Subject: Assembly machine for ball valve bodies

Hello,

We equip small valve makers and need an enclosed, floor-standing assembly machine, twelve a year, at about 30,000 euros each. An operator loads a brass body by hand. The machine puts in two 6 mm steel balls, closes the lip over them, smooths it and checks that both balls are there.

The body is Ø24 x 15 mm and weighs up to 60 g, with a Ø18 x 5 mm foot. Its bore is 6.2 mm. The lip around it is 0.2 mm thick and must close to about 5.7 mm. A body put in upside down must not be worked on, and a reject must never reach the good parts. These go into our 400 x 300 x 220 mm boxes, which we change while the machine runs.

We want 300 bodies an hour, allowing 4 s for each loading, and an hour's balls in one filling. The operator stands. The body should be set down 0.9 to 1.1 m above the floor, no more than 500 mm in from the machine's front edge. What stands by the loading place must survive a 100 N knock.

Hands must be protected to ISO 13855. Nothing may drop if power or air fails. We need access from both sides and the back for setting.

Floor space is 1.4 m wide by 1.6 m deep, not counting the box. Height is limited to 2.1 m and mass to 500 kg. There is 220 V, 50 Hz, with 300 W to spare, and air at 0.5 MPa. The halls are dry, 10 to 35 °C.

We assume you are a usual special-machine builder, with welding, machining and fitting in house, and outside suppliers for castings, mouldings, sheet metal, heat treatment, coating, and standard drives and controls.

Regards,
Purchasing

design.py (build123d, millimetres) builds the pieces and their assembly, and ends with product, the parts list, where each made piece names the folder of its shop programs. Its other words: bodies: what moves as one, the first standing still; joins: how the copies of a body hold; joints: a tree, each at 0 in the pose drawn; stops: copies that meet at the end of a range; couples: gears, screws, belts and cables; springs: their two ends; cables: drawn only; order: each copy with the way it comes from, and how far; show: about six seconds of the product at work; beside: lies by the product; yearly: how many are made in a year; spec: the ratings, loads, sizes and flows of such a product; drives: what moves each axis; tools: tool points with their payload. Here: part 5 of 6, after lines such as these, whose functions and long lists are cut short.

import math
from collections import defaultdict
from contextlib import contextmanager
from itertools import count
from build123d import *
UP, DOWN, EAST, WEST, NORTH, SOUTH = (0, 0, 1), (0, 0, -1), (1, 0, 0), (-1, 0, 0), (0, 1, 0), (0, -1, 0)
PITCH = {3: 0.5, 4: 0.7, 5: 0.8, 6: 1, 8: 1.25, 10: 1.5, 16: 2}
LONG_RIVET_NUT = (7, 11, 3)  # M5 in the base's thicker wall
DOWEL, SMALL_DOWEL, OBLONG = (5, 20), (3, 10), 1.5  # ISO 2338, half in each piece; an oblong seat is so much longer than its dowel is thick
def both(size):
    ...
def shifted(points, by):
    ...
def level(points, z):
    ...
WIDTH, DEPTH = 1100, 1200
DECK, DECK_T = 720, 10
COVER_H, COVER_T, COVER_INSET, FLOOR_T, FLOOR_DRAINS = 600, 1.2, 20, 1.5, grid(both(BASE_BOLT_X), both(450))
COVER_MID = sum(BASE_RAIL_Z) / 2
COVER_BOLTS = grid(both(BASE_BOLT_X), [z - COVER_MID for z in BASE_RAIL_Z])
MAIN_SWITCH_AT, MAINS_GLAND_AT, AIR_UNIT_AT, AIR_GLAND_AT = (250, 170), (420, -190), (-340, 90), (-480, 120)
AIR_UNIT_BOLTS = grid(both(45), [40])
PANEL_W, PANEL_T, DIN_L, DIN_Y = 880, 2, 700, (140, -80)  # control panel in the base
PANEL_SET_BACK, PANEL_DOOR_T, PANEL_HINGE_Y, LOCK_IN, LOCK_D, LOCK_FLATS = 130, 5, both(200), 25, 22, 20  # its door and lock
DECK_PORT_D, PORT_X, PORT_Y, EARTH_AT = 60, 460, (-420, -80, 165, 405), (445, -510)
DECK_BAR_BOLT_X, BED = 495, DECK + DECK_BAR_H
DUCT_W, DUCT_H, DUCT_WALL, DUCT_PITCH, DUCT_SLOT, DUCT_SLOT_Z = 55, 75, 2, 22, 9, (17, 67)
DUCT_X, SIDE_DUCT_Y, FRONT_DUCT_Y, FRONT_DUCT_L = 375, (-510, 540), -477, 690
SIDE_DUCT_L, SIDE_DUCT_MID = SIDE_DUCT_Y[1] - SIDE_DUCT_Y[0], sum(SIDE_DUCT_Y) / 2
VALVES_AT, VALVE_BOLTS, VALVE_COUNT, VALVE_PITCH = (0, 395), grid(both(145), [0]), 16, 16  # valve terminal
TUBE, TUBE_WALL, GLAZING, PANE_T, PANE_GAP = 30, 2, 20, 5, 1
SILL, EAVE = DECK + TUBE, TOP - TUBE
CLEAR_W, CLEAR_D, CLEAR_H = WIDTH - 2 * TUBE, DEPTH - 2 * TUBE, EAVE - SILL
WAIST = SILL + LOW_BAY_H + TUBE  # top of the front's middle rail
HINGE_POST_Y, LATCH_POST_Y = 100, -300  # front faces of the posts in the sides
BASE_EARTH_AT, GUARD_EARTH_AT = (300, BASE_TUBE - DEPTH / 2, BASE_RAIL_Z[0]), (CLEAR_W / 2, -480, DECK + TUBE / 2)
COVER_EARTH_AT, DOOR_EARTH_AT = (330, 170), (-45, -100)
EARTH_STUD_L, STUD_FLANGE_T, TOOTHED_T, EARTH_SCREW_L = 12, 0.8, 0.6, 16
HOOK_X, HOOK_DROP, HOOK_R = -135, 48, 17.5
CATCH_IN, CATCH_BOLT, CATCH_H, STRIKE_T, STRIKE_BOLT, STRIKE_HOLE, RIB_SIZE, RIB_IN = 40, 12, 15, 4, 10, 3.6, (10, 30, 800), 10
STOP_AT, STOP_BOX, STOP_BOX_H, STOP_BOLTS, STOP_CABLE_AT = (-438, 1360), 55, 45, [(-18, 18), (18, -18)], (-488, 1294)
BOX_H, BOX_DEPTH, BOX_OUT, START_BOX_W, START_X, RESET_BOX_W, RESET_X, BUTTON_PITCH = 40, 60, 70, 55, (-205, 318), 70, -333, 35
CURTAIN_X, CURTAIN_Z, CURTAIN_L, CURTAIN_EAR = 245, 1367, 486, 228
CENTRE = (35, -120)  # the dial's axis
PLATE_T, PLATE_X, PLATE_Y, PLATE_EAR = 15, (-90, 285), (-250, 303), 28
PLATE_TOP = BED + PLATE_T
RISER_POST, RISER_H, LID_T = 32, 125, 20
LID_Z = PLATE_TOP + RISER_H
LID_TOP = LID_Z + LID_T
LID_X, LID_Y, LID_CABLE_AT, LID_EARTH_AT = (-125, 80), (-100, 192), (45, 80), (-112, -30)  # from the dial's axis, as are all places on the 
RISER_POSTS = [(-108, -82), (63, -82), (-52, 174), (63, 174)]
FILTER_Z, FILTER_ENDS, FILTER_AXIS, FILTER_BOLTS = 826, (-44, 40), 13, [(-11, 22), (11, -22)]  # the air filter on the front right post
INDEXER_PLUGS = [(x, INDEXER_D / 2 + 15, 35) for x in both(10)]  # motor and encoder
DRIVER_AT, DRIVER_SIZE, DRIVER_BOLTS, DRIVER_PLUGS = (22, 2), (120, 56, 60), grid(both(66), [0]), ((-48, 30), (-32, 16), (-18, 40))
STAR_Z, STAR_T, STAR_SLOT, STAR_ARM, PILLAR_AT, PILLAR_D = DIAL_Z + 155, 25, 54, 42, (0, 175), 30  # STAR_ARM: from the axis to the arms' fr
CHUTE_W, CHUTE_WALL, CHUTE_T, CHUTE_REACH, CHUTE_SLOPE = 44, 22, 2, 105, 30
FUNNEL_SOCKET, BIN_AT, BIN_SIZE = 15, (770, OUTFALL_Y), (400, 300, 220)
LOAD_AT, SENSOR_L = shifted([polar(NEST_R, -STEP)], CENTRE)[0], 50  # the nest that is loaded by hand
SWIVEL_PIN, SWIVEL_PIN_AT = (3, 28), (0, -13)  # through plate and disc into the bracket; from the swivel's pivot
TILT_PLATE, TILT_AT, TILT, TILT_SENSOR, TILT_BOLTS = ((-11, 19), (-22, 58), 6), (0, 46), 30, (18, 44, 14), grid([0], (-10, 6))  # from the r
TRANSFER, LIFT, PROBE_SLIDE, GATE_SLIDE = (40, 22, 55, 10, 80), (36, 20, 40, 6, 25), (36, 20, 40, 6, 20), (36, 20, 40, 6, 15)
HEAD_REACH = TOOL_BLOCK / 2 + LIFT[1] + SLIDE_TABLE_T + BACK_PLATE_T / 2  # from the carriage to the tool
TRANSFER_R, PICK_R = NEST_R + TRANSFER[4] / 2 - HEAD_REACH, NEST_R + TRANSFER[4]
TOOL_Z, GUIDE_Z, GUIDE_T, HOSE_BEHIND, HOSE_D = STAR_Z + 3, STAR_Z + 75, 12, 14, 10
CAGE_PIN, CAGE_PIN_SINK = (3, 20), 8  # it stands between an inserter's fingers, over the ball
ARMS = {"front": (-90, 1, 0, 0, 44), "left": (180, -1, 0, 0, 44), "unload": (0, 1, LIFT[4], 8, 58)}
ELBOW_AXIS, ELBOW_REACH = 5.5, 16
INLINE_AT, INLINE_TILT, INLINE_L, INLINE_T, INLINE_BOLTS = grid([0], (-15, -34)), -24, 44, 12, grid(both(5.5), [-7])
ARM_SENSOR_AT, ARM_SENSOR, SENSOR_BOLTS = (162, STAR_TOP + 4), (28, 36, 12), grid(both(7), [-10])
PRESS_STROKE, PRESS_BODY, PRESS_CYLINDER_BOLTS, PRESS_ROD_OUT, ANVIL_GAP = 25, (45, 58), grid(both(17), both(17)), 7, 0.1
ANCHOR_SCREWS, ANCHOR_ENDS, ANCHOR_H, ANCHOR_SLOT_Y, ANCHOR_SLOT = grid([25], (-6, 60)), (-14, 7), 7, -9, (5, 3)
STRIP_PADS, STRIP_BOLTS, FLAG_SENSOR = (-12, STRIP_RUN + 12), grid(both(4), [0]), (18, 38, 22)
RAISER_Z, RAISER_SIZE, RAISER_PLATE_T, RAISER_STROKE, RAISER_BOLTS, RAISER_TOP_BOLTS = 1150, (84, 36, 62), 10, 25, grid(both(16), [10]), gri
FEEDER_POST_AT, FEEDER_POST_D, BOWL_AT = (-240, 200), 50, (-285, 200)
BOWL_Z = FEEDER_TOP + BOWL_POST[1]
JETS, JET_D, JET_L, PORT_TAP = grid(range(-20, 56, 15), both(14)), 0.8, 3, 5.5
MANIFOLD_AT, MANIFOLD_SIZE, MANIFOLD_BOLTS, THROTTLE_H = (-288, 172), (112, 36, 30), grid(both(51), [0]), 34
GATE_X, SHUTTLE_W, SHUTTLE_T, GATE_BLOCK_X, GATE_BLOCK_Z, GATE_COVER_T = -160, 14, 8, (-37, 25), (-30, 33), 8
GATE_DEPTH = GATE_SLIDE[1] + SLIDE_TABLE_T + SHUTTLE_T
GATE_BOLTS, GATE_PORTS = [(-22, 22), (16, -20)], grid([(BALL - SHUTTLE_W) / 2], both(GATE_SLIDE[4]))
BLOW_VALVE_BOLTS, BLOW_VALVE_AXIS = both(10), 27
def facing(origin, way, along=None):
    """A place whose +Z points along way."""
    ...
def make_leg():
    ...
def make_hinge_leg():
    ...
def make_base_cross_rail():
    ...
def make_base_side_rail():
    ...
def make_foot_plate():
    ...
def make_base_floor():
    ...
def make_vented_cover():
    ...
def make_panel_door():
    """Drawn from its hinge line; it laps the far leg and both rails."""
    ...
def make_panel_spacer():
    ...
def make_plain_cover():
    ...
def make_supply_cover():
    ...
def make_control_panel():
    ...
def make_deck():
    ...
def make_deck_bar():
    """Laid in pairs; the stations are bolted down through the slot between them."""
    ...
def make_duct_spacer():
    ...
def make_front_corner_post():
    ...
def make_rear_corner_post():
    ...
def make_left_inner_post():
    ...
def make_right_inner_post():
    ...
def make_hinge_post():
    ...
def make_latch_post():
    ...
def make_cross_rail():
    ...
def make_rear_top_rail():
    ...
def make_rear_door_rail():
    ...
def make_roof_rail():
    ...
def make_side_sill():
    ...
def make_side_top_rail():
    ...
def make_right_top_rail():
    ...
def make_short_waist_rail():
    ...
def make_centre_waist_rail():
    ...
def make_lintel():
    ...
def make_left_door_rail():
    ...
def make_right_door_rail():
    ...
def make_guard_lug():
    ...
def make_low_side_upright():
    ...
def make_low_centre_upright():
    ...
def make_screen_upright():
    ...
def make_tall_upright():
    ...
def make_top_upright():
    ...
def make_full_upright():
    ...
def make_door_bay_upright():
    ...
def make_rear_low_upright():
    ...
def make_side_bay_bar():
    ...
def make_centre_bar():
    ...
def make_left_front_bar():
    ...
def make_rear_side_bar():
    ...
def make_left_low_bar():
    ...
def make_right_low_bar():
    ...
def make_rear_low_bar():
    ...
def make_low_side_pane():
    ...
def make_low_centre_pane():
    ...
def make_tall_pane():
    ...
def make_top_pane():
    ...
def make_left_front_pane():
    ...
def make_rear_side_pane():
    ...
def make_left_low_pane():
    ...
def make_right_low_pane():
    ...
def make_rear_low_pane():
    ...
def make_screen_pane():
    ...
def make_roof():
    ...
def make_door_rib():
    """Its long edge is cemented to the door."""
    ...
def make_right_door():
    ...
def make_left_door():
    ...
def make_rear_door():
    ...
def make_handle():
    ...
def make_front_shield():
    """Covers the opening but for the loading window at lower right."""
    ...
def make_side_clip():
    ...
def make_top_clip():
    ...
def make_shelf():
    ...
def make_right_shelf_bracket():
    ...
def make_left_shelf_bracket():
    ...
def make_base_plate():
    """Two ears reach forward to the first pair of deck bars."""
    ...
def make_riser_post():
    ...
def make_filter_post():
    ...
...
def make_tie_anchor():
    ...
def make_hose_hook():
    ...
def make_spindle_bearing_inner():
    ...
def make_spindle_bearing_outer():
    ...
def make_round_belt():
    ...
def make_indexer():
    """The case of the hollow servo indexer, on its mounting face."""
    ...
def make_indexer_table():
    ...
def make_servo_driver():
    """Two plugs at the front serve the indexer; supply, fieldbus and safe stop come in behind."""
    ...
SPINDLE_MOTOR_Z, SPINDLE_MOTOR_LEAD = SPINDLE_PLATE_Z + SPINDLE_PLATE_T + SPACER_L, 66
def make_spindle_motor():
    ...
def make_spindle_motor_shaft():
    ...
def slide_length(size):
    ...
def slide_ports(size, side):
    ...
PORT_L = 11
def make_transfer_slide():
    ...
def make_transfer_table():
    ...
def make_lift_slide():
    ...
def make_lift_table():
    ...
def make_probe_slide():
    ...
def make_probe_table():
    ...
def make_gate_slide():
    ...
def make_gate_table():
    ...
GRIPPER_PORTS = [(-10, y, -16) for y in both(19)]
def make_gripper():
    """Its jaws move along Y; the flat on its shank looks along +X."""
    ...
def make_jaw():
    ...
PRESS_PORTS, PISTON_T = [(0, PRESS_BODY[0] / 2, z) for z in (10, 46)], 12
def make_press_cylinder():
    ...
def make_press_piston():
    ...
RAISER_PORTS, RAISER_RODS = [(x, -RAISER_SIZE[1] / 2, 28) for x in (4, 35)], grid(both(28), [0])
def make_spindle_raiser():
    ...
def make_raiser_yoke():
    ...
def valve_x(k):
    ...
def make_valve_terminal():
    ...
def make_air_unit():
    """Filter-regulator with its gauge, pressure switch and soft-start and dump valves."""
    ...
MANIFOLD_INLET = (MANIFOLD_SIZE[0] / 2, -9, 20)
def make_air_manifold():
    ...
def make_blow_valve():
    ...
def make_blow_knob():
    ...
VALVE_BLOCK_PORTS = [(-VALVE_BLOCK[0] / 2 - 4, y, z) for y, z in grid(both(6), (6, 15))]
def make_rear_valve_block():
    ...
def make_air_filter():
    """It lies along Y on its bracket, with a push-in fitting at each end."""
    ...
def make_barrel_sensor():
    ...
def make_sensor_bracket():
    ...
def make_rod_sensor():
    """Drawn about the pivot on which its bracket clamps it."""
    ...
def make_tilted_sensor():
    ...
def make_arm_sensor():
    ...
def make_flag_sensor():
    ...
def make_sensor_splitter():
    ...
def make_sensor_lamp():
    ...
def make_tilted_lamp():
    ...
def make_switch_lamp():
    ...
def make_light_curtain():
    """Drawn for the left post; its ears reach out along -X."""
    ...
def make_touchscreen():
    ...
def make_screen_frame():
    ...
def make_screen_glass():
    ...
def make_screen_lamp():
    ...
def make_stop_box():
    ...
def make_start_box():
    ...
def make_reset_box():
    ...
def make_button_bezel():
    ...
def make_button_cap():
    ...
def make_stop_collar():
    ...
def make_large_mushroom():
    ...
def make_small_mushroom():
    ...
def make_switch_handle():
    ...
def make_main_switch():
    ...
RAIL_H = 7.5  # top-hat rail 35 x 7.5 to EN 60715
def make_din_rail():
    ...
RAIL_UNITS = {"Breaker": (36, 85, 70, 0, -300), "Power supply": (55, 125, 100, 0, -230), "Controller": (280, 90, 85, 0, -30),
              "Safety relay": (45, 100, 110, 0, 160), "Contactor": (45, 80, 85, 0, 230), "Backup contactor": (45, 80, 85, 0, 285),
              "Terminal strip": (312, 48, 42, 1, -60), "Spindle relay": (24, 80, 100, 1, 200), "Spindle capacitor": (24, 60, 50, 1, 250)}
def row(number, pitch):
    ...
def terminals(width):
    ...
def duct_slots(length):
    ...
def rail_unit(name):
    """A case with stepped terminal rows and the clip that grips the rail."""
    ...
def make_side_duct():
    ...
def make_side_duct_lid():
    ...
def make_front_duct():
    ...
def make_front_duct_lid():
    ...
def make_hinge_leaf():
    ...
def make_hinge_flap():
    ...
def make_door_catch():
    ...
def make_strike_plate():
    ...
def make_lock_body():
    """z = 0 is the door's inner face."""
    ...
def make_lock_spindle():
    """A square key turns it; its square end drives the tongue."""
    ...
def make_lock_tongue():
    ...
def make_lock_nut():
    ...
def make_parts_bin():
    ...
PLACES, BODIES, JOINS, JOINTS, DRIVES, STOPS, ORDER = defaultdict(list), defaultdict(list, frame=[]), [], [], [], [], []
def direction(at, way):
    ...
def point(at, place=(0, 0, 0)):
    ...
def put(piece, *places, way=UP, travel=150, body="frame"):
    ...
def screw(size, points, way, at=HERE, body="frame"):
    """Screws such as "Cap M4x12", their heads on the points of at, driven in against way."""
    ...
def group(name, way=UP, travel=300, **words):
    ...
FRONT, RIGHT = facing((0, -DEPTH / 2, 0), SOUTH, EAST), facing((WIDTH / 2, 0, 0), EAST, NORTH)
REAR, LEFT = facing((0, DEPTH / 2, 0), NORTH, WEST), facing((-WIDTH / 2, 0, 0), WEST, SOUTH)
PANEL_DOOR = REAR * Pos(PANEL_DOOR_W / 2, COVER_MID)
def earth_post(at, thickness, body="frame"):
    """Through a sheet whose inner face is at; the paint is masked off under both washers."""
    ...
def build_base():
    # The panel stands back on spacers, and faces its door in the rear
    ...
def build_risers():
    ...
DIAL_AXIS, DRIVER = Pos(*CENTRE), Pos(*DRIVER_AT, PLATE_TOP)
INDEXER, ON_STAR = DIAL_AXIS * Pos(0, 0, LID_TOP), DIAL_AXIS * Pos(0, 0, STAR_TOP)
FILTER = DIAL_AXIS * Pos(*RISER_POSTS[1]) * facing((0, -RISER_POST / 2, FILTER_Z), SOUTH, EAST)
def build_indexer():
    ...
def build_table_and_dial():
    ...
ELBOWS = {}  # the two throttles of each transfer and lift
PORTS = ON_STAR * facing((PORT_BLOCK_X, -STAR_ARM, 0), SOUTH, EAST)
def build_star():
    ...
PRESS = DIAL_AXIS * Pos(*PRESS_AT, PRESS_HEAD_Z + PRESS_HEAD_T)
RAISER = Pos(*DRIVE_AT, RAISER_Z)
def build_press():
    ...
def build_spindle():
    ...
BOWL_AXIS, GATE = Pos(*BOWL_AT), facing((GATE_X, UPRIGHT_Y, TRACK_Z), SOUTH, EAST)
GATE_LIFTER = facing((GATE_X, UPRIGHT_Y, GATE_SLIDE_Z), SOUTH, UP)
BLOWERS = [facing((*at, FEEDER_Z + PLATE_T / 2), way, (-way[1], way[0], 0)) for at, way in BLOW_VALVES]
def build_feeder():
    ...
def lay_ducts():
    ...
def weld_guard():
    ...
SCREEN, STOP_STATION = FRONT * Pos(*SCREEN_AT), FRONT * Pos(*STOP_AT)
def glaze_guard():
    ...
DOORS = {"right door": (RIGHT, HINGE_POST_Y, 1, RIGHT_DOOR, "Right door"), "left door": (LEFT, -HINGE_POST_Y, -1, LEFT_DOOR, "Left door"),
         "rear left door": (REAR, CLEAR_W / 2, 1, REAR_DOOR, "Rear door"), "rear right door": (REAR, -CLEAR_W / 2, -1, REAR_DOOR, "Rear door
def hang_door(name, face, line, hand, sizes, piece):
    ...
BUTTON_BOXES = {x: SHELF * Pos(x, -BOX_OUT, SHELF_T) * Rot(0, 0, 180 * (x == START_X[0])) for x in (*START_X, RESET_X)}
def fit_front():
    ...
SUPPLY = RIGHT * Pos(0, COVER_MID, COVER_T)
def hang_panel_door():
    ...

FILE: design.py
def close_base():
    hang_panel_door()
    for face, piece in ((FRONT, "Vented cover"), (LEFT, "Plain cover")):
        with group(piece.lower(), direction(face, UP), 30):
            put(piece, face * Pos(0, COVER_MID))
            earth_post(face * Pos(0, COVER_MID) * Pos(*COVER_EARTH_AT), COVER_T)
    with group("supply cover", direction(Rot(0, CHUTE_SLOPE, 0), EAST), 120):
        put("Supply cover", SUPPLY * Pos(0, 0, -COVER_T))
        put("Switch handle", SUPPLY * Pos(*MAIN_SWITCH_AT), way=EAST, travel=30)
        put("Main switch", SUPPLY * Pos(*MAIN_SWITCH_AT, -COVER_T), way=WEST, travel=30)
        put("Air unit", SUPPLY * Pos(*AIR_UNIT_AT), way=EAST, travel=30)
        screw("Pan M5x10", level(shifted(AIR_UNIT_BOLTS, AIR_UNIT_AT), -COVER_T), DOWN, SUPPLY)
        earth_post(SUPPLY * Pos(*COVER_EARTH_AT, -COVER_T), COVER_T)
        put("Gland", *[SUPPLY * Pos(*p) for p in (MAINS_GLAND_AT, AIR_GLAND_AT)], way=EAST, travel=30)
        put("Gland nut", *[SUPPLY * facing((*p, -COVER_T), DOWN) for p in (MAINS_GLAND_AT, AIR_GLAND_AT)], way=WEST, travel=20)
    for face in (FRONT, RIGHT, LEFT):
        screw("Pan M6x16", level(COVER_BOLTS, COVER_T), UP, face * Pos(0, COVER_MID))
    put("Parts bin", Pos(*BIN_AT), way=EAST)


PANEL = build_base()
build_risers()
build_indexer()
build_table_and_dial()
build_press()
PROBE_RETURN = build_star()
SPINDLE_BELT, SPIN_RETURN = build_spindle()
build_feeder()
lay_ducts()
weld_guard()
glaze_guard()
for door_name, door_sizes in DOORS.items():
    hang_door(door_name, *door_sizes)
fit_front()
close_base()


# ---------------------------------------------------------------- hoses, tubes and cables
CABLES = []
BLUE, YELLOW, MILKY, LEAD, CORD, EARTH = "#3d6fc4 plastic", "#d8cf3a plastic", "#dfe3e6 plastic", "grey plastic", "black rubber", "#a4b23a plastic"


def cable(d, finish, way, bend=30):
    """A cable along corners, each a point or (body, point); it rounds every corner within bend of it."""
    corners = [(c[0], Vector(c[1])) if isinstance(c[0], str) else ("frame", Vector(c)) for c in way]
    through = []
    for k, ((body, a), (other, b)) in enumerate(zip(corners, corners[1:])):
        heading, length = (b - a).normalized(), (b - a).length
        first, last = k == 0, k == len(corners) - 2
        reach = min(bend, length * (0.8 if first or last else 0.5))
        start, end = a if first else a + heading * reach, b if last else b - heading * reach
        for on, at in ((body, start), (other, end))[:2 if (end - start).length > 1 else 1]:
            through.append([on, [round(v, 1) for v in at], [round(v, 3) for v in heading]])
    CABLES.append({"d": d, "finish": finish, "through": through})


def plug(at, place, way, body="frame", length=16):
    """A port or terminal of a placed piece, and the straight run that leaves it."""
    mouth = Vector(point(at, place))
    return [(body, tuple(mouth)), (body, tuple(mouth + Vector(direction(at, way)) * length))]


def moved(points, by):
    return [tuple(Vector(p) + Vector(by)) for p in points]


def bundle(width, corners):
    """Lanes side by side along corners; each corner gives the two ways in which the bundle spreads there."""
    for k in count():
        u, v = (k % width - (width - 1) / 2) * 4.5, (k // width - 2) * 4.5
        yield [tuple(Vector(at) + Vector(a) * u + Vector(b) * v) for at, a, b in corners]


# Tied bundles to the valve terminal: under the star, from its top, behind the spindle's stand and down the feeder's post.
TRUNK_X, TRUNK_Z = CENTRE[0] - 43, 1045
UNDER = bundle(5, [((TRUNK_X, -60, TRUNK_Z), EAST, UP), ((TRUNK_X, 230, TRUNK_Z), EAST, (0, 0.4, 1)), ((TRUNK_X, 330, 970), EAST, NORTH)])
OVER = bundle(4, [((TRUNK_X, 110, 1135), EAST, UP), ((TRUNK_X, 260, 1095), EAST, (0, 0.6, 1)), ((TRUNK_X, 375, 980), EAST, NORTH)])
BEHIND = bundle(3, [((215, 150, 1050), EAST, NORTH), ((200, 320, 960), EAST, UP)])
FEEDER = bundle(3, [((-95, 205, 1255), NORTH, EAST), ((-188, 165, 1140), NORTH, EAST), ((-185, 260, 930), NORTH, EAST)])
VALVE_PORTS = iter([(valve_x(k), VALVES_AT[1] + y, DECK + 64) for k in range(VALVE_COUNT) for y in both(9)])  # two for each valve
SENSOR_PORTS = iter([(x, VALVES_AT[1] + 32, DECK + 56) for x in row(20, 12.5)])


def tube(start, trunk, d=4, finish=BLUE, ports=VALVE_PORTS):
    x, y, z = next(ports)
    cable(d, finish, [*start, *next(trunk), (x, y, z + 70), (x, y, z)], 60)


def blow_tube(start, trunk):
    """It has a valve to itself, whose other port is plugged."""
    tube(start, trunk)
    next(VALVE_PORTS)


def lead(start, trunk, finish=LEAD):
    tube(start, trunk, 3, finish, SENSOR_PORTS)


def slide_lines(at, size, side, body="frame"):
    """A slide's two ports, and its reed switches' lead at the end of their groove."""
    ports = [plug(at, (x, y + side * PORT_L, z), (0, side, 0), body) for x, y, z in slide_ports(size, side)]
    return *ports, plug(at, (8 - slide_length(size) / 2, -side * (size[0] / 2 - 3), size[1] / 2), (0, -side, 0), body, 12)

def pipe_feeder():
    gate_lines = slide_lines(GATE_LIFTER, GATE_SLIDE, -1)
    for start, x in zip(gate_lines, (-104, -96)):
        tube([*start[:1], (x, 228, start[0][1][2]), (x + 16, 212, 1345)], FEEDER)
    lead([*gate_lines[2], (-187, 226, 1552), (-105, 222, 1552), (-98, 215, 1330)], FEEDER)
    near, far, jets = ([plug(at, (0, 30, BLOW_VALVE_AXIS + z), NORTH, length=30) for z in both(12)] for at in BLOWERS)
    low, high = (plug(GATE, (*p, TUBE_FITTING[1] - TUBE_FITTING[0] - PLATE_T), DOWN, length=55) for p in GATE_PORTS)
    for (_, inlet), y in ((near, 125), (far, 170)):
        blow_tube([*inlet, (-25, y, 1350), (-25, y, 1285), (-60, 200, 1265)], FEEDER)
    cable(4, BLUE, [*near[0], (-15, 170, 1420), (-70, 250, 1500), (-110, 320, 1440), *low[::-1]], 70)
    cable(4, BLUE, [*far[0], (-90, 190, 1420), (-95, 310, 1480), *high[::-1]], 50)
    # The jets' air passes the filter on the riser and its own regulator, and each jet has a throttle in the bank.
    inlet, outlet = (plug(FILTER, (0, y, FILTER_AXIS), (0, y / abs(y), 0), length=20) for y in FILTER_ENDS)
    blow_tube([*inlet, (125, -228, 756), (125, -100, 752), (122, 90, 752), (90, 125, 752), (60, 290, 850)], iter([[]]))
    cable(4, BLUE, [*outlet, (122, -231, 890), (122, -205, 850), (122, 95, 845), (-120, 150, 880), (-195, 255, 960), (-235, 255, 1100), (-345, 170, 1180),
                    (-365, 50, 1260), (-365, 50, 1365), *jets[1][::-1]], 40)
    feed = plug(PLACES["Air manifold"][0] * facing(MANIFOLD_INLET, EAST), (0, 0, TUBE_FITTING[0]), UP, length=45)
    cable(4, BLUE, [*feed, (-165, 150, 1380), (-222, 115, 1380), (-220, 72, 1330), (-228, 72, 1245), (-285, 72, 1230), (-290, 72, 1360), *jets[0][::-1]])
    for throttle, jet in zip(PLACES["Jet throttle"], JETS):
        cable(4, BLUE, [*plug(throttle, (0, 0, THROTTLE_H), UP, length=11), *plug(BOWL_AXIS, (*jet, BOWL_Z - TUBE_FITTING[0]), DOWN, length=11)[::-1]], 10)
    sensor = plug(PLACES["Photoelectric sensor"][0], (0, 0, 6.5), UP)
    lead([*sensor, (-112, 160, 1555), (-75, 195, 1365)], FEEDER)


def elbow_line(at, body="frame", length=16):
    return plug(at, (ELBOW_REACH, 0, ELBOW_AXIS), EAST, body, length)


def pipe_arm(k, name, angle, hand, raised, *_):
    """All its lines hang under the star, and pass the centre post on their way to the bundle."""
    arm, transfer, lift = DIAL_AXIS * Rot(0, 0, angle), f"{name} transfer", f"{name} lift"
    on = lambda x, y, z, body="frame": (body, tuple(point(arm, (x, hand * y, z))))
    past_post = {"front": [(-30, -26), (-34, 15)], "left": [(-36, 40)], "unload": [(22, 38), (-25, 42)]}[name]
    inward = lambda lane, y: [on(36, y, 1030 + 4.5 * lane), *level(shifted(past_post, CENTRE), 1030 + 4.5 * lane)]
    carriage, port = PICK_R - HEAD_REACH, -LIFT[0] / 2 - ELBOW_AXIS
    for lane, elbow in enumerate(ELBOWS[transfer][::-hand]):
        way = [on(48 + 12 * lane, 34 + 8 * lane, 1030 + 4.5 * lane)] if name == "left" else inward(lane, 38 + 4 * lane)
        tube([*elbow_line(elbow, length=25), on(170, 38 + 8 * lane, 1045), *way], UNDER)
    down = [on(24.5, -26, z) if name == "front" else on(12, 44, z) for z in (STAR_Z - 11, 1060)]  # between the carriages' inner ends
    lead([*plug(PLACES["Transfer slide"][k], (-slide_length(TRANSFER) / 2, 0, 11), WEST, length=5), *down, *inward(2, 44)[1:]], UNDER)
    low, high = ELBOWS[lift]
    lines = [elbow_line(low, transfer, 45), [*elbow_line(high, transfer, 12), on(carriage + 3, port, 1122, transfer), on(carriage + 3, port, 1042, transfer)]]
    for lane, start in enumerate(lines):
        if name == "left":
            front, under = (plug(PORTS * facing(at, way), (0, 0, TUBE_FITTING[0]), UP, length=reach) for (at, way, _), reach in zip(port_block_ways()[2 * lane:], (12, 30)))
            near, far = (plug(PLACES["Inline throttle"][lane], (side * INLINE_L / 2, 0, INLINE_T / 2), (side, 0, 0), length=10) for side in both(1))
            cable(4, BLUE, [*start, *under[::-1]])
            cable(4, BLUE, [*front, *moved([front[1][1]], (20, 0, -4)), *near[::-1]])
            tube([*far, (6 - 5 * lane, -165, 1052 - 5 * lane), *inward(4 - lane, -14)], UNDER)
        else:
            tube([*start, *inward(4 - lane, -27)], UNDER)
    mouth = plug(PLACES["Lift slide"][k], (hand * slide_length(LIFT) / 2, LIFT[0] / 2 - 5, 12), (hand, 0, 0), transfer, 40)
    lead([*mouth, *inward(7, 13)], UNDER)
    gripper = PLACES["Gripper"][k]
    for lane, (x, y, z) in enumerate(GRIPPER_PORTS):
        tube([*plug(gripper, (x, y, z), WEST, lift, 25), on(100, hand * y, 1030), *inward(5 + lane, hand * y)], UNDER)
    lead([*plug(gripper, (-11, hand * 10, -6), WEST, lift, 20), on(100, 11, 1036), *inward(8, 11)], UNDER)


def pipe_stations():
    for k, (name, sizes) in enumerate(ARMS.items()):
        pipe_arm(k, name, *sizes)
    valves = [plug(PLACES["Rear valve block"][0], (x, y, z), WEST, length=16 - y) for x, y, z in VALVE_BLOCK_PORTS]
    for (x, y, z), outlet, inlet in zip(PRESS_PORTS, valves[::2], valves[1::2]):
        port, (u, _, w) = plug(PRESS, (x, y + PORT_L, z), NORTH, length=14), outlet[1][1]
        cable(4, BLUE, [*outlet, (u, port[1][1][1] + 4, w), *port[::-1]])
        tube([*inlet, *moved([inlet[1][1]], (0, 100, 0))], OVER)
    lead([*plug(PRESS, (PRESS_BODY[0] / 2, 0, 35), EAST, length=15), (TRUNK_X - 5, 30, 1085)], (lane[1:] for lane in UNDER))
    low, high, _ = slide_lines(PLACES["Probe slide"][0], PROBE_SLIDE, -1)
    switches = plug(PLACES["Probe slide"][0], (-slide_length(PROBE_SLIDE) / 2, 12, 10), WEST, length=14)
    for lane, start in enumerate((switches, low, high)):
        (tube if lane else lead)([*start, (78, 90, 1040 + 6 * lane)], (way[1:] for way in UNDER))
    lead([*plug(PLACES["Probe sensor"][0], (0, 0, SENSOR_L), UP, "probe"), (105, 5, 1034), (170, 50, 1045), (212, 110, 1045)], BEHIND)
    lead([*plug(PLACES["Flag sensor"][0], (FLAG_SENSOR[0] / 2, 0, -14), EAST), (190, 40, 1090), (212, 110, 1055)], BEHIND)
    for x, y, z in RAISER_PORTS:
        tube([*plug(RAISER, (x, y - PORT_L, z), SOUTH, length=22), (205 + x / 5, 60, 1100)], BEHIND)
    lead([*plug(RAISER, (-RAISER_SIZE[0] / 2, 0, 20), WEST), (75, 125, 1200), (88, 125, 1375), (20, 125, 1290), (15, 100, 1180)], OVER, MILKY)
    loop = [(205, -215, 1066), (284, -205, 1140), (305, -140, 1075), (280, -10, 1055)]
    lead([*plug(PLACES["Arm sensor"][0], (ARM_SENSOR[0] / 2, 14, 6), EAST, length=28), (258, -182, 1145), (246, -195, 1095), *loop], BEHIND, YELLOW)
    splitter = PLACES["Sensor splitter"][0]
    lead([*plug(splitter, (14, 0, 14), EAST), *moved(loop[1:], (2, 0, -5))], BEHIND, YELLOW)
    for k, sensor in enumerate(PLACES["Load sensor"]):
        cable(3, LEAD, [*plug(sensor, (0, 0, SENSOR_L), UP), (192, -312, 1005 + 7 * k), *plug(splitter, (-14, 0, 16 - 4 * k), WEST, length=22)[::-1]])
    lead([*plug(PLACES["Tilted sensor"][0], (TILT_SENSOR[0] / 2, -14, 7), EAST, length=14), (312, -115, 1170), (310, -95, 1075), (275, 5, 1050)], BEHIND, MILKY)


def lay_hoses():
    """Each takes balls from the escapement over the hook to a head; its long free fall lets the head travel."""
    hook, socket = (HOOK_X, HINGE_POST_Y + TUBE / 2, EAVE - HOOK_DROP), HOSE_FITTING[0] - HOSE_FITTING[1]
    ways = {"front": (1, [(-198, 120, 1535), (-175, 150, 1750)], -5.5, [(-100, -20, 1560), (20, -220, 1370)]),
            "left": (0, [(-95, 85, 1430), (-60, 140, 1510), (-40, 150, 1640)], 5.5, [(-88, 20, 1650), (-98, -110, 1420)])}
    for name, (port, rise, side, fall) in ways.items():
        head = DIAL_AXIS * Rot(0, 0, ARMS[name][0]) * Pos(PICK_R - DROP_REACH, 0, GUIDE_Z + GUIDE_T)
        cable(HOSE_D, MILKY, [*plug(GATE, (*GATE_PORTS[port], GATE_DEPTH + GATE_COVER_T + socket), UP, length=96), *rise,
                              *moved([hook], (side, 36, -6)), *moved([hook], (side, -36, -6)), *fall,
                              *plug(head, (0, 0, socket), UP, f"{name} transfer", 100)[::-1]], 70)


def tie_round(middle, half, z, corner, out=0):
    """A cable tie round a post, and round what stands out from its front."""
    front = -half - out
    cable(2.5, MILKY, level(shifted([(0, front), (half, front), (half, half), (-half, half), (-half, front), (0, front)], middle), z), corner)


def tie_posts():
    tie_round(FEEDER_POST_AT, FEEDER_POST_D / 2 + 2, 1035, FEEDER_POST_D / 2 + 2)
    for dz in both(13):
        tie_round(shifted(RISER_POSTS, CENTRE)[1], RISER_POST / 2 + 1.5, FILTER_Z + dz, 2, FILTER_AXIS + 9.5)


def tie_trunk():
    """A cable tie through each anchor, and round the bundle under the star."""
    low, high, far = TRUNK_Z - 12.5, TRUNK_Z + 17, TRUNK_X + 12.5
    for anchor in PLACES["Tie anchor"]:
        x, y, z = point(anchor, (0, ANCHOR_SLOT_Y, ANCHOR_H / 2))
        cable(2.5, MILKY, [(far, y, z), (far, y, high), (x, y, high), (x, y, low), (far, y, low), (far, y, z)], 4)


TAKEN, DROPS = defaultdict(count), defaultdict(count)
PANEL_FRONT = DEPTH / 2 - 35  # wires cross in front of the units here


def terminal(name, side=1):
    """The way to the next free terminal in a unit's upper (1) or lower (-1) row."""
    width, height, depth, rail, x = RAIL_UNITS[name]
    free = terminals(width)
    layer, k = divmod(next(TAKEN[name, side]), len(free))
    x, y, z = x + free[k], DIN_Y[rail] + side * height / 2, PANEL_T + RAIL_H + 0.45 * depth - 8 * layer
    return [tuple(point(PANEL, p)) for p in ((x, y + side * (30 + 6 * layer), 150), (x, y + side * (30 + 6 * layer), z), (x, y, z))]


def to_panel(d, finish, way, side, row_y, unit, rise=60):
    """On from way, down through a hole in the deck, under the bearers and round the panel's edge to a unit."""
    k = next(DROPS[side, row_y])
    x, y, z = side * PORT_X + 9 * (k % 4 - 1.5), row_y + 12 * (k // 4 - 1), 640 - 9 * (k // 4)
    cable(d, finish, [*way, (x, y, DECK + rise), (x, y, z), (x, PANEL_FRONT, z), *terminal(unit)])


def round_panel(start, end):
    """From inside the base, round the panel's nearer edge."""
    x, y, z = start[-1][1] if isinstance(start[-1][0], str) else start[-1]
    return [*start, *[(math.copysign(PORT_X + 5, x), at, z) for at in (y + 40, PANEL_FRONT)], *end]


def across_duct(side, y, z):
    """In and out through the side duct's slots nearest to y."""
    y = SIDE_DUCT_MID + min(duct_slots(SIDE_DUCT_L), key=lambda slot: abs(SIDE_DUCT_MID + slot - y))
    return [(side * (DUCT_X + dx), y, z) for dx in both(DUCT_W)]


def along_front(side, lane):
    """Down behind an inner post and through the front duct."""
    x, z = side * duct_slots(FRONT_DUCT_L)[-5 + lane // 2], BED + DUCT_SLOT_Z[0] + 12 + 9 * lane
    return [(x, -555 + 7 * lane, 1060), (x, -555 + 7 * lane, z), (x, FRONT_DUCT_Y - 3, z), *across_duct(side, FRONT_DUCT_Y, z)[1:]]


def wire_guard():
    front, rear = PORT_Y[0], PORT_Y[-1]
    # The buttons' cords leave sideways, and each turns in under the shield at a place of its own.
    for x, width, way, turn in ((START_X[0], START_BOX_W, WEST, (-110, -640)), (START_X[1], START_BOX_W, WEST, (222, -640)), (RESET_X, RESET_BOX_W, EAST, (-213, -600))):
        side, lane = (1 if x > 0 else -1), int(x == RESET_X)
        out = plug(BUTTON_BOXES[x], (way[0] * (width / 2 + 14), 0, 16), way, length=18)
        to_panel(6, CORD, [*out, (*turn, WAIST + 7), (turn[0], -555 + 7 * lane, WAIST + 7), *along_front(side, lane)], side, front, "Safety relay")
    for side in (-1, 1):
        foot = (side * CURTAIN_X, -DEPTH / 2 - 11, CURTAIN_Z - CURTAIN_L / 2)
        to_panel(4, CORD, [foot, (foot[0], foot[1], WAIST + 4), (side * 233, -541, WAIST + 4), *along_front(side, 2)], side, front, "Safety relay")
    x, z = STOP_CABLE_AT
    out = plug(STOP_STATION, (0, -STOP_BOX / 2 - 14, 16), SOUTH, length=26)
    to_panel(6, CORD, [*out, (x, -DEPTH / 2 - 34, z), (x, -555, z), (-505, -552, z - 60), (-505, -552, 800)], -1, front, "Safety relay")
    to_panel(7, CORD, [*plug(SCREEN, (-70, -40, -50), DOWN, length=22), (-512, -540, 1540), (-512, -540, 800)], -1, front, "Controller")
    for k, at in enumerate(PLACES["Door catch"]):
        x, y, z = point(at, (0, -CATCH_H / 2, -TUBE / 2 - 7))
        side, inset = (1 if x > 0 else -1), 6 + 4 * (k % 2) + 8 * (k // 4)
        corner = (side * (CLEAR_W / 2 - inset), CLEAR_D / 2 - inset)
        along = (corner[0], y) if y < DEPTH / 2 - TUBE else (x, corner[1])
        to_panel(3, LEAD, [(x, y, z), (*along, z), (*corner, z), (*corner, 790)], side, rear, "Terminal strip")
    to_panel(4, EARTH, [(*EARTH_AT, DECK + TOOTHED_T + 3.7), (*EARTH_AT, DECK + 45)], 1, front, "Terminal strip")
    to_panel(4, EARTH, [*moved([GUARD_EARTH_AT], (-EARTH_STUD_L, 0, 0)), *moved([GUARD_EARTH_AT], (-35, 0, 8))], 1, front, "Terminal strip")


def wire_drives():
    out = plug(PLACES["Spindle motor"][0], (34, 0, SPINDLE_MOTOR_LEAD), EAST, "spindle lift", 30)
    for finish, y in ((CORD, 0), (EARTH, -5)):
        way = [*out[:1], ("spindle lift", (235, 110 + y, 1340)), (268, 110 + y, 1250), (200, 135 + y, 1160), (250, 170 + y, 1010), (295, 165, 775 - 2 * y)]
        to_panel(6 if finish == CORD else 3, finish, [*way, *across_duct(1, PORT_Y[2], 775 - 2 * y)], 1, PORT_Y[2], "Spindle relay" if finish == CORD else "Terminal strip")
    half, (u, v) = DRIVER_SIZE[1] / 2 + PORT_L, shifted([LID_CABLE_AT], CENTRE)[0]
    for side, socket, (x, z) in zip(both(1), INDEXER_PLUGS, DRIVER_PLUGS):
        cable(6, CORD, [*plug(INDEXER, socket, NORTH, length=25 - 5 * side), (u, v - 5 * side, LID_TOP + socket[2]), (u, v - 5 * side, 830), (20, -75, 765 + 5 * side),
                        *plug(DRIVER, (x, -half, z), SOUTH, length=35)[::-1]])
    for k, ((x, z), (d, finish, unit)) in enumerate(zip(DRIVER_PLUGS, ((8, CORD, "Breaker"), (5, LEAD, "Controller"), (5, LEAD, "Safety relay")))):
        way = [*plug(DRIVER, (-x, half, z), NORTH, length=150), (290, 335, PLATE_TOP + z), *across_duct(1, 345, PLATE_TOP + z)]
        to_panel(d, finish, way, 1, PORT_Y[3], unit)
    strap = plug(DIAL_AXIS * Pos(*LID_EARTH_AT, LID_Z), (-4.5, 0, -2.5), WEST, length=12)
    to_panel(4, EARTH, [*strap, (-150, -150, 822), (-215, -150, 830), (-285, -150, 862), *across_duct(-1, PORT_Y[1], 780)], -1, PORT_Y[1], "Terminal strip")
    valves = lambda y, z: [*plug(Pos(*VALVES_AT, DECK), (155, y, 12), EAST, length=40), (290, VALVES_AT[1] + y, z), *across_duct(1, VALVES_AT[1] + y, z)]
    to_panel(2.5, "red plastic", valves(-18, 775), 1, PORT_Y[3], "Safety relay")
    to_panel(2.5, "blue plastic", valves(-12, 780), 1, PORT_Y[3], "Terminal strip")
    to_panel(8, LEAD, valves(18, 775), 1, PORT_Y[3], "Controller")


def wire_supply():
    through = lambda at: [tuple(point(SUPPLY, (*at, z))) for z in (70, -100)]
    switch = lambda x: plug(SUPPLY, (MAIN_SWITCH_AT[0] + x, MAIN_SWITCH_AT[1], -COVER_T - 45), DOWN, length=45)
    outside, inside = through(MAINS_GLAND_AT)
    cable(HOSE_D, CORD, [(outside[0], outside[1] + 150, HOSE_D / 2), (*outside[:2], HOSE_D / 2), outside, inside, *switch(12)[::-1]], 40)
    cable(7, CORD, round_panel(switch(-12), terminal("Breaker")))
    posts = [plug(face * Pos(0, COVER_MID), (*COVER_EARTH_AT, COVER_T + TOOTHED_T - EARTH_SCREW_L), DOWN, length=65) for face in (FRONT, RIGHT, LEFT)]
    for start in ([inside], *posts, [*plug(Pos(*BASE_EARTH_AT), (0, EARTH_STUD_L, 0), NORTH, length=60), *moved([BASE_EARTH_AT], (0, 130, 75))]):
        cable(3, EARTH, round_panel(start, terminal("Terminal strip", -1)))
    strap = plug(PANEL_DOOR, (*DOOR_EARTH_AT, PANEL_DOOR_T + TOOTHED_T - EARTH_SCREW_L), DOWN, "panel door", 25)
    cable(3, EARTH, [*strap, (-PORT_X, PANEL_FRONT, 180), *terminal("Terminal strip", -1)])
    mains, low_voltage, signal = ("brown", "blue"), ("red", "blue"), ("grey",)
    contactors = ("Contactor", "Backup contactor")
    for a, b, finishes in (("Breaker", "Power supply", mains), ("Breaker", "Contactor", mains), (*contactors, mains + signal),
                           ("Backup contactor", "Spindle relay", mains), *[("Safety relay", unit, low_voltage + signal) for unit in contactors],
                           ("Spindle relay", "Spindle capacitor", ("black", "white")), ("Power supply", "Terminal strip", low_voltage),
                           ("Terminal strip", "Controller", low_voltage), ("Terminal strip", "Safety relay", low_voltage + signal),
                           ("Controller", "Spindle relay", 2 * signal), ("Controller", "Safety relay", signal)):
        for finish in finishes:
            cable(2.5, f"{finish} plastic", [*terminal(a, -1)[::-1], *terminal(b, -1)], 15)
    outside, inside = through(AIR_GLAND_AT)
    port = lambda place: plug(SUPPLY * Pos(*AIR_UNIT_AT), place, WEST, length=45)
    x, y = -PORT_X, PORT_Y[3] + 20
    bow = [*moved([outside], (30, 40, 0)), *moved([outside], (30, 0, 0))]
    cable(6, BLUE, [*port((-60, 26, 40)), *bow, inside, (x, 250, 620), (x, y, 620), (x, y, 780), *across_duct(-1, y, 780)[::-1], (-290, y, 780),
                    *plug(Pos(*VALVES_AT, DECK), (-155, 15, 12), WEST, length=40)[::-1]])
    inlet = plug(SUPPLY * Pos(*AIR_UNIT_AT), (60, 26, 40), EAST, length=60)
    x, y, _ = inlet[1][1]
    cable(8, BLUE, [*inlet, (x, y, 4), (x, y - 150, 4)], 40)
    cable(3, LEAD, round_panel([*port((-48, 70, 30)), *moved((outside, inside), (0, 0, 3.5))], terminal("Safety relay", -1)))


pipe_feeder()
pipe_stations()
lay_hoses()
tie_posts()
tie_trunk()
wire_guard()
wire_drives()
wire_supply()


def placed(piece, name):
    return [place * piece for place in PLACES[name]]


if __name__ == "__main__":
    assembly = Compound(children=[
        *placed(make_leg(), "Leg"),  # Leg
        *placed(make_base_cross_rail(), "Base cross rail"),  # Base cross rail
        *placed(make_base_side_rail(), "Base side rail"),  # Base side rail
        *placed(make_hinge_leg(), "Hinge leg"),  # Hinge leg
        *placed(make_base_floor(), "Base floor"),  # Base floor
        *placed(make_foot_plate(), "Foot plate"),  # Foot plate
        *placed(make_levelling_foot(), "Levelling foot"),  # Levelling foot
        *placed(make_earth_stud(), "Earth stud"),  # Earth stud
        *placed(make_toothed_washer(), "Toothed washer"),  # Toothed washer
        *placed(make_earth_nut(), "Earth nut"),  # Earth nut
        *placed(make_rivet_nut(6), "Rivet nut M6"),  # Rivet nut M6
        *placed(make_rivet_nut(5, LONG_RIVET_NUT), "Long rivet nut M5"),  # Long rivet nut M5
        *placed(make_panel_spacer(), "Panel spacer"),  # Panel spacer
        *placed(make_control_panel(), "Control panel"),  # Control panel
        *placed(make_rivet_nut(4), "Rivet nut M4"),  # Rivet nut M4
        *placed(make_din_rail(), "DIN rail"),  # DIN rail
        *placed(rail_unit("Breaker"), "Breaker"),  # Breaker
        *placed(rail_unit("Power supply"), "Power supply"),  # Power supply
        *placed(rail_unit("Controller"), "Controller"),  # Controller
        *placed(rail_unit("Safety relay"), "Safety relay"),  # Safety relay
        *placed(rail_unit("Contactor"), "Contactor"),  # Contactor
        *placed(rail_unit("Backup contactor"), "Backup contactor"),  # Backup contactor
        *placed(rail_unit("Terminal strip"), "Terminal strip"),  # Terminal strip
        *placed(rail_unit("Spindle relay"), "Spindle relay"),  # Spindle relay
        *placed(rail_unit("Spindle capacitor"), "Spindle capacitor"),  # Spindle capacitor
        *placed(make_deck(), "Deck"),  # Deck
        *placed(make_deck_bar(), "Deck bar"),  # Deck bar
        *placed(make_base_plate(), "Base plate"),  # Base plate
        *placed(make_riser_post(), "Riser post"),  # Riser post
        *placed(make_filter_post(), "Filter post"),  # Filter post
        *placed(make_spindle_stand(), "Spindle stand"),  # Spindle stand
        *placed(make_side_upright(), "Side upright"),  # Side upright
        *placed(make_servo_driver(), "Servo driver"),  # Servo driver
        *placed(make_air_filter(), "Air filter"),  # Air filter
        *placed(make_outfall_tube(), "Outfall tube"),  # Outfall tube
        *placed(make_funnel(), "Funnel"),  # Funnel
        *placed(make_side_riser_plate(), "Side riser plate"),  # Side riser plate
        *placed(make_table_column(), "Table column"),  # Table column
        *placed(make_riser_top(), "Riser top"),  # Riser top
        *placed(make_dowel(*DOWEL), "Dowel"),  # Dowel
        *placed(make_anvil(), "Anvil"),  # Anvil
        *placed(make_star_pillar(), "Star pillar"),  # Star pillar
        *placed(make_press_column(), "Press column"),  # Press column
        *placed(make_indexer(), "Indexer"),  # Indexer
        *placed(make_indexer_table(), "Indexer table"),  # Indexer table
        *placed(make_post_foot(), "Post foot"),  # Post foot
        *placed(make_unload_table(), "Unload table"),  # Unload table
        *placed(make_load_sensor_bracket(), "Load sensor bracket"),  # Load sensor bracket
        *placed(make_sensor_rod(), "Sensor rod"),  # Sensor rod
        *placed(make_chute_block(), "Chute block"),  # Chute block
        *placed(make_chute(), "Chute"),  # Chute
        *placed(make_swivel_disc(), "Swivel disc"),  # Swivel disc
        *placed(make_swivel_plate(), "Swivel plate"),  # Swivel plate
        *placed(make_thumb_screw(), "Thumb screw"),  # Thumb screw
        *placed(make_barrel_sensor(), "Load sensor"),  # Load sensor
        *placed(make_sensor_nut(), "Sensor nut"),  # Sensor nut
        *placed(make_sensor_splitter(), "Sensor splitter"),  # Sensor splitter
        *placed(make_dial(), "Dial"),  # Dial
        *placed(make_nest(), "Nest"),  # Nest
        *placed(make_dowel(*SWIVEL_PIN), "Swivel pin"),  # Swivel pin
        *placed(make_centre_post(), "Centre post"),  # Centre post
        *placed(make_press_head(), "Press head"),  # Press head
        *placed(make_press_cylinder(), "Press cylinder"),  # Press cylinder
        *placed(make_press_piston(), "Press piston"),  # Press piston
        *placed(make_ram(), "Ram"),  # Ram
        *placed(make_tie_anchor(), "Tie anchor"),  # Tie anchor
        *placed(make_star_plate(), "Star plate"),  # Star plate
        *placed(make_dowel(*SMALL_DOWEL), "Small dowel"),  # Small dowel
        *placed(make_transfer_slide(), "Transfer slide"),  # Transfer slide
        *placed(make_transfer_table(), "Transfer table"),  # Transfer table
        *placed(make_switch_lamp(), "Transfer lamp"),  # Transfer lamp
        *placed(make_elbow_throttle(), "Elbow throttle"),  # Elbow throttle
        *placed(make_back_plate(), "Back plate"),  # Back plate
        *placed(make_lift_slide(), "Lift slide"),  # Lift slide
        *placed(make_lift_table(), "Lift table"),  # Lift table
        *placed(make_switch_lamp(), "Lift lamp"),  # Lift lamp
        *placed(make_carriage_plate(), "Carriage plate"),  # Carriage plate
        *placed(make_tool_block(), "Tool block"),  # Tool block
        *placed(make_stem(), "Stem"),  # Stem
        *placed(make_gripper(), "Gripper"),  # Gripper
        *placed(make_jaw(), "Jaw"),  # Jaw
        *placed(make_dowel(*CAGE_PIN), "Cage pin"),  # Cage pin
        *placed(make_finger(), "Finger"),  # Finger
        *placed(make_stem_collar(), "Stem collar"),  # Stem collar
        *placed(make_stop_dog(), "Stop dog"),  # Stop dog
        *placed(make_tube_stay(), "Tube stay"),  # Tube stay
        *placed(make_hose_guide(), "Hose guide"),  # Hose guide
        *placed(make_stop_nut(), "Stop nut"),  # Stop nut
        *placed(make_hose_fitting(), "Hose fitting"),  # Hose fitting
        *placed(make_drop_tube(), "Drop tube"),  # Drop tube
        *placed(make_pick_nest(), "Pick nest"),  # Pick nest
        *placed(make_nest_arm(), "Nest arm"),  # Nest arm
        *placed(make_nest_hanger(), "Nest hanger"),  # Nest hanger
        *placed(make_short_back_plate(), "Short back plate"),  # Short back plate
        *placed(make_stem_spacer(), "Stem spacer"),  # Stem spacer
        *placed(make_probe_plate(), "Probe plate"),  # Probe plate
        *placed(make_probe_slide(), "Probe slide"),  # Probe slide
        *placed(make_probe_table(), "Probe table"),  # Probe table
        *placed(make_probe_block(), "Probe block"),  # Probe block
        *placed(make_barrel_sensor(), "Probe sensor"),  # Probe sensor
        *placed(make_probe_spring(), "Probe spring"),  # Probe spring
        *placed(make_probe_rod(), "Probe rod"),  # Probe rod
        *placed(make_probe_flag(), "Probe flag"),  # Probe flag
        *placed(make_port_block(), "Port block"),  # Port block
        *placed(make_tube_fitting(), "Tube fitting"),  # Tube fitting
        *placed(make_throttle_plate(), "Throttle plate"),  # Throttle plate
        *placed(make_inline_throttle(), "Inline throttle"),  # Inline throttle
        *placed(make_arm_sensor(), "Arm sensor"),  # Arm sensor
        *placed(make_sensor_lamp(), "Sensor lamp"),  # Sensor lamp
        *placed(make_steady_cheek(), "Steady cheek"),  # Steady cheek
        *placed(make_steady_guide(), "Steady guide"),  # Steady guide
        *placed(make_steady_knob(), "Steady knob"),  # Steady knob
        *placed(make_rear_valve_block(), "Rear valve block"),  # Rear valve block
        *placed(make_flag_sensor(), "Flag sensor"),  # Flag sensor
        *placed(make_brass_strip(), "Brass strip"),  # Brass strip
        *placed(make_rod_clamp(), "Rod clamp"),  # Rod clamp
        *placed(make_tilt_plate(), "Tilt plate"),  # Tilt plate
        *placed(make_tilted_sensor(), "Tilted sensor"),  # Tilted sensor
        *placed(make_tilted_lamp(), "Tilted lamp"),  # Tilted lamp
        *placed(make_spindle_raiser(), "Spindle raiser"),  # Spindle raiser
        *placed(make_raiser_yoke(), "Raiser yoke"),  # Raiser yoke
        *placed(make_spindle_plate(), "Spindle plate"),  # Spindle plate
        *placed(make_quill(), "Quill"),  # Quill
        *placed(make_spindle_bearing_inner(), "Spindle bearing inner"),  # Spindle bearing inner
        *placed(make_spindle_bearing_outer(), "Spindle bearing outer"),  # Spindle bearing outer
        *placed(make_spindle(), "Spindle"),  # Spindle
        *placed(make_spindle_collar(), "Spindle collar"),  # Spindle collar
        *placed(make_spin_spring(), "Spin spring"),  # Spin spring
        *placed(make_spin_tool(), "Spin tool"),  # Spin tool
        *placed(make_drive_pin(), "Drive pin"),  # Drive pin
        *placed(make_sheave(), "Sheave"),  # Sheave
        *placed(make_motor_spacer(), "Motor spacer"),  # Motor spacer
        *placed(make_spindle_motor(), "Spindle motor"),  # Spindle motor
        *placed(make_spindle_motor_shaft(), "Spindle motor shaft"),  # Spindle motor shaft
        *placed(make_round_belt(), "Round belt"),  # Round belt
        *placed(make_feeder_foot(), "Feeder foot"),  # Feeder foot
        *placed(make_post_socket(), "Post socket"),  # Post socket

        *placed(make_feeder_post(), "Feeder post"),  # Feeder post
        *placed(make_feeder_plate(), "Feeder plate"),  # Feeder plate
        *placed(make_bowl_post(), "Bowl post"),  # Bowl post
        *placed(make_gate_post(), "Gate post"),  # Gate post
        *placed(make_gate_upright(), "Gate upright"),  # Gate upright
        *placed(make_gate_slide(), "Gate slide"),  # Gate slide
        *placed(make_gate_table(), "Gate table"),  # Gate table
        *placed(make_gate_block(), "Gate block"),  # Gate block
        *placed(make_shuttle(), "Shuttle"),  # Shuttle
        *placed(make_gate_cover(), "Gate cover"),  # Gate cover
        *placed(make_track_rod(), "Track rod"),  # Track rod
        *placed(make_sensor_bracket(), "Sensor bracket"),  # Sensor bracket
        *placed(make_rod_sensor(), "Photoelectric sensor"),  # Photoelectric sensor
        *placed(make_air_manifold(), "Air manifold"),  # Air manifold
        *placed(make_jet_throttle(), "Jet throttle"),  # Jet throttle
        *placed(make_blow_valve(), "Blow valve"),  # Blow valve
        *placed(make_blow_knob(), "Blow knob"),  # Blow knob
        *placed(make_bowl(), "Bowl"),  # Bowl
        *placed(make_bowl_rim(), "Bowl rim"),  # Bowl rim
        *placed(make_bowl_lid(), "Bowl lid"),  # Bowl lid
        *placed(make_valve_terminal(), "Valve terminal"),  # Valve terminal
        *placed(make_duct_spacer(), "Duct spacer"),  # Duct spacer
        *placed(make_side_duct(), "Side duct"),  # Side duct
        *placed(make_side_duct_lid(), "Side duct lid"),  # Side duct lid
        *placed(make_front_duct(), "Front duct"),  # Front duct
        *placed(make_front_duct_lid(), "Front duct lid"),  # Front duct lid
        *placed(make_cross_rail(), "Cross rail"),  # Cross rail
        *placed(make_front_corner_post(), "Front corner post"),  # Front corner post
        *placed(make_side_sill(), "Side sill"),  # Side sill
        *placed(make_rear_corner_post(), "Rear corner post"),  # Rear corner post
        *placed(make_hinge_post(), "Hinge post"),  # Hinge post
        *placed(make_left_inner_post(), "Left inner post"),  # Left inner post
        *placed(make_right_inner_post(), "Right inner post"),  # Right inner post
        *placed(make_latch_post(), "Latch post"),  # Latch post
        *placed(make_short_waist_rail(), "Short waist rail"),  # Short waist rail
        *placed(make_centre_waist_rail(), "Centre waist rail"),  # Centre waist rail
        *placed(make_lintel(), "Lintel"),  # Lintel
        *placed(make_left_door_rail(), "Left door rail"),  # Left door rail
        *placed(make_right_door_rail(), "Right door rail"),  # Right door rail
        *placed(make_rear_door_rail(), "Rear door rail"),  # Rear door rail
        *placed(make_rear_top_rail(), "Rear top rail"),  # Rear top rail
        *placed(make_right_top_rail(), "Right top rail"),  # Right top rail
        *placed(make_side_top_rail(), "Side top rail"),  # Side top rail
        *placed(make_roof_rail(), "Roof rail"),  # Roof rail
        *placed(make_guard_lug(), "Guard lug"),  # Guard lug
        *placed(make_low_side_upright(), "Low side upright"),  # Low side upright
        *placed(make_side_bay_bar(), "Side bay bar"),  # Side bay bar
        *placed(make_low_centre_upright(), "Low centre upright"),  # Low centre upright
        *placed(make_centre_bar(), "Centre bar"),  # Centre bar
        *placed(make_tall_upright(), "Tall upright"),  # Tall upright
        *placed(make_top_upright(), "Top upright"),  # Top upright
        *placed(make_full_upright(), "Full upright"),  # Full upright
        *placed(make_left_front_bar(), "Left front bar"),  # Left front bar
        *placed(make_rear_side_bar(), "Rear side bar"),  # Rear side bar
        *placed(make_door_bay_upright(), "Door bay upright"),  # Door bay upright
        *placed(make_left_low_bar(), "Left low bar"),  # Left low bar
        *placed(make_right_low_bar(), "Right low bar"),  # Right low bar
        *placed(make_rear_low_upright(), "Rear low upright"),  # Rear low upright
        *placed(make_rear_low_bar(), "Rear low bar"),  # Rear low bar
        *placed(make_screen_upright(), "Screen upright"),  # Screen upright
        *placed(make_hose_hook(), "Hose hook"),  # Hose hook
        *placed(make_rivet_nut(5), "Rivet nut M5"),  # Rivet nut M5
        *placed(make_low_side_pane(), "Low side pane"),  # Low side pane
        *placed(make_low_centre_pane(), "Low centre pane"),  # Low centre pane
        *placed(make_tall_pane(), "Tall pane"),  # Tall pane
        *placed(make_top_pane(), "Top pane"),  # Top pane
        *placed(make_left_front_pane(), "Left front pane"),  # Left front pane
        *placed(make_rear_side_pane(), "Rear side pane"),  # Rear side pane
        *placed(make_left_low_pane(), "Left low pane"),  # Left low pane
        *placed(make_right_low_pane(), "Right low pane"),  # Right low pane
        *placed(make_rear_low_pane(), "Rear low pane"),  # Rear low pane
        *placed(make_screen_pane(), "Screen pane"),  # Screen pane
        *placed(make_grommet(), "Grommet"),  # Grommet
        *placed(make_touchscreen(), "Touchscreen"),  # Touchscreen
        *placed(make_screen_frame(), "Screen frame"),  # Screen frame
        *placed(make_screen_glass(), "Screen glass"),  # Screen glass
        *placed(make_screen_lamp(), "Screen lamp"),  # Screen lamp
        *placed(make_stop_box(), "Stop box"),  # Stop box
        *placed(make_stop_collar(), "Stop collar"),  # Stop collar
        *placed(make_large_mushroom(), "Large mushroom"),  # Large mushroom
        *placed(make_roof(), "Roof"),  # Roof
        *placed(make_door_catch(), "Door catch"),  # Door catch
        *placed(make_right_door(), "Right door"),  # Right door
        *placed(make_door_rib(), "Door rib"),  # Door rib
        *placed(make_strike_plate(), "Strike plate"),  # Strike plate
        *placed(make_handle(), "Handle"),  # Handle
        *placed(make_hinge_leaf(), "Hinge leaf"),  # Hinge leaf
        *placed(make_hinge_flap(), "Hinge flap"),  # Hinge flap
        *placed(make_left_door(), "Left door"),  # Left door
        *placed(make_rear_door(), "Rear door"),  # Rear door
        *placed(make_left_shelf_bracket(), "Left shelf bracket"),  # Left shelf bracket
        *placed(make_right_shelf_bracket(), "Right shelf bracket"),  # Right shelf bracket
        *placed(make_shelf(), "Shelf"),  # Shelf
        *placed(make_start_box(), "Start box"),  # Start box
        *placed(make_button_bezel(), "Button bezel"),  # Button bezel
        *placed(make_button_cap(), "Start cap"),  # Start cap
        *placed(make_reset_box(), "Reset box"),  # Reset box
        *placed(make_button_cap(), "Reset cap"),  # Reset cap
        *placed(make_small_mushroom(), "Small mushroom"),  # Small mushroom
        *placed(make_shelf_nut(), "Shelf nut"),  # Shelf nut
        *placed(make_light_curtain(), "Light curtain"),  # Light curtain
        *placed(make_side_clip(), "Side clip"),  # Side clip
        *placed(make_top_clip(), "Top clip"),  # Top clip
        *placed(make_front_shield(), "Front shield"),  # Front shield
        *placed(make_panel_door(), "Panel door"),  # Panel door
        *placed(make_lock_body(), "Lock body"),  # Lock body
        *placed(make_lock_spindle(), "Lock spindle"),  # Lock spindle
        *placed(make_lock_nut(), "Lock nut"),  # Lock nut
        *placed(make_lock_tongue(), "Lock tongue"),  # Lock tongue
        *placed(make_vented_cover(), "Vented cover"),  # Vented cover
        *placed(make_plain_cover(), "Plain cover"),  # Plain cover
        *placed(make_supply_cover(), "Supply cover"),  # Supply cover
        *placed(make_switch_handle(), "Switch handle"),  # Switch handle
        *placed(make_main_switch(), "Main switch"),  # Main switch
        *placed(make_air_unit(), "Air unit"),  # Air unit
        *placed(make_gland(), "Gland"),  # Gland
        *placed(make_gland_nut(), "Gland nut"),  # Gland nut
        *placed(make_parts_bin(), "Parts bin"),  # Parts bin
        *placed(make_cap_screw(3, 8), "Cap screw M3x8"),  # Cap screw M3x8
        *placed(make_cap_screw(3, 20), "Cap screw M3x20"),  # Cap screw M3x20
        *placed(make_cap_screw(4, 12), "Cap screw M4x12"),  # Cap screw M4x12
        *placed(make_cap_screw(4, 16), "Cap screw M4x16"),  # Cap screw M4x16
        *placed(make_cap_screw(4, 20), "Cap screw M4x20"),  # Cap screw M4x20
        *placed(make_cap_screw(4, 25), "Cap screw M4x25"),  # Cap screw M4x25
        *placed(make_cap_screw(4, 30), "Cap screw M4x30"),  # Cap screw M4x30
        *placed(make_cap_screw(4, 35), "Cap screw M4x35"),  # Cap screw M4x35
        *placed(make_cap_screw(4, 40), "Cap screw M4x40"),  # Cap screw M4x40
        *placed(make_cap_screw(4, 70), "Cap screw M4x70"),  # Cap screw M4x70
        *placed(make_cap_screw(5, 20), "Cap screw M5x20"),  # Cap screw M5x20
        *placed(make_cap_screw(5, 25), "Cap screw M5x25"),  # Cap screw M5x25
        *placed(make_cap_screw(5, 30), "Cap screw M5x30"),  # Cap screw M5x30
        *placed(make_cap_screw(5, 50), "Cap screw M5x50"),  # Cap screw M5x50
        *placed(make_cap_screw(5, 60), "Cap screw M5x60"),  # Cap screw M5x60
        *placed(make_cap_screw(5, 70), "Cap screw M5x70"),  # Cap screw M5x70
        *placed(make_cap_screw(6, 12), "Cap screw M6x12"),  # Cap screw M6x12
        *placed(make_cap_screw(6, 20), "Cap screw M6x20"),  # Cap screw M6x20
        *placed(make_cap_screw(6, 25), "Cap screw M6x25"),  # Cap screw M6x25
        *placed(make_cap_screw(6, 35), "Cap screw M6x35"),  # Cap screw M6x35
        *placed(make_cap_screw(6, 50), "Cap screw M6x50"),  # Cap screw M6x50
        *placed(make_cap_screw(6, 150), "Cap screw M6x150"),  # Cap screw M6x150
        *placed(make_cap_screw(8, 25), "Cap screw M8x25"),  # Cap screw M8x25
        *placed(make_cap_screw(8, 30), "Cap screw M8x30"),  # Cap screw M8x30
        *placed(make_cap_screw(8, 35), "Cap screw M8x35"),  # Cap screw M8x35
        *placed(make_cap_screw(8, 50), "Cap screw M8x50"),  # Cap screw M8x50
        *placed(make_cap_screw(8, 120), "Cap screw M8x120"),  # Cap screw M8x120
        *placed(make_cap_screw(10, 35), "Cap screw M10x35"),  # Cap screw M10x35
        *placed(make_flat_screw(3, 12), "Flat screw M3x12"),  # Flat screw M3x12
        *placed(make_flat_screw(5, 25), "Flat screw M5x25"),  # Flat screw M5x25
        *placed(make_flat_screw(6, 25), "Flat screw M6x25"),  # Flat screw M6x25
        *placed(make_flat_screw(8, 30), "Flat screw M8x30"),  # Flat screw M8x30
        *placed(make_pan_screw(3, 8), "Pan screw M3x8"),  # Pan screw M3x8
        *placed(make_pan_screw(4, 10), "Pan screw M4x10"),  # Pan screw M4x10
        *placed(make_pan_screw(4, 12), "Pan screw M4x12"),  # Pan screw M4x12
        *placed(make_pan_screw(4, 16), "Pan screw M4x16"),  # Pan screw M4x16
        *placed(make_pan_screw(4, 20), "Pan screw M4x20"),  # Pan screw M4x20
        *placed(make_pan_screw(4, 25), "Pan screw M4x25"),  # Pan screw M4x25
        *placed(make_pan_screw(5, 10), "Pan screw M5x10"),  # Pan screw M5x10
        *placed(make_pan_screw(5, 12), "Pan screw M5x12"),  # Pan screw M5x12
        *placed(make_pan_screw(5, 16), "Pan screw M5x16"),  # Pan screw M5x16
        *placed(make_pan_screw(5, 20), "Pan screw M5x20"),  # Pan screw M5x20
        *placed(make_pan_screw(5, 40), "Pan screw M5x40"),  # Pan screw M5x40
        *placed(make_pan_screw(6, 16), "Pan screw M6x16"),  # Pan screw M6x16
        *placed(make_set_screw(4, 6), "Set screw M4x6"),  # Set screw M4x6
        *placed(make_set_screw(4, 10), "Set screw M4x10"),  # Set screw M4x10
        *placed(make_set_screw(6, 16), "Set screw M6x16"),  # Set screw M6x16
        *placed(make_set_screw(8, 16), "Set screw M8x16"),  # Set screw M8x16
    ])


# ---------------------------------------------------------------- what each piece is
def threads(points, way, d, depth, male=False, pitch=None):
    """Threads that start on the points and run in against way."""
    return [{"male": male, "d": d, "pitch": pitch or PITCH[d], "from": list(p), "to": [a - depth * w for a, w in zip(p, way)]} for p in points]


def made(material, finish, names, **words):
    return {name: {"folder": name.lower().replace(" ", "_"), "material": material, "finish": finish, **words} for name in names.split(", ")}


def bought(what, material, grams, finishes, **words):
    """One bought unit: its pieces with their finishes; grams are for the first, or a tuple for each."""
    weights = grams if isinstance(grams, tuple) else (grams,)
    return {name: {"bought": what, "material": material, "finish": finish, **({"grams": weights[k]} if k < len(weights) else {}), **(words if k == 0 else {})}
            for k, (name, finish) in enumerate(finishes.items())}
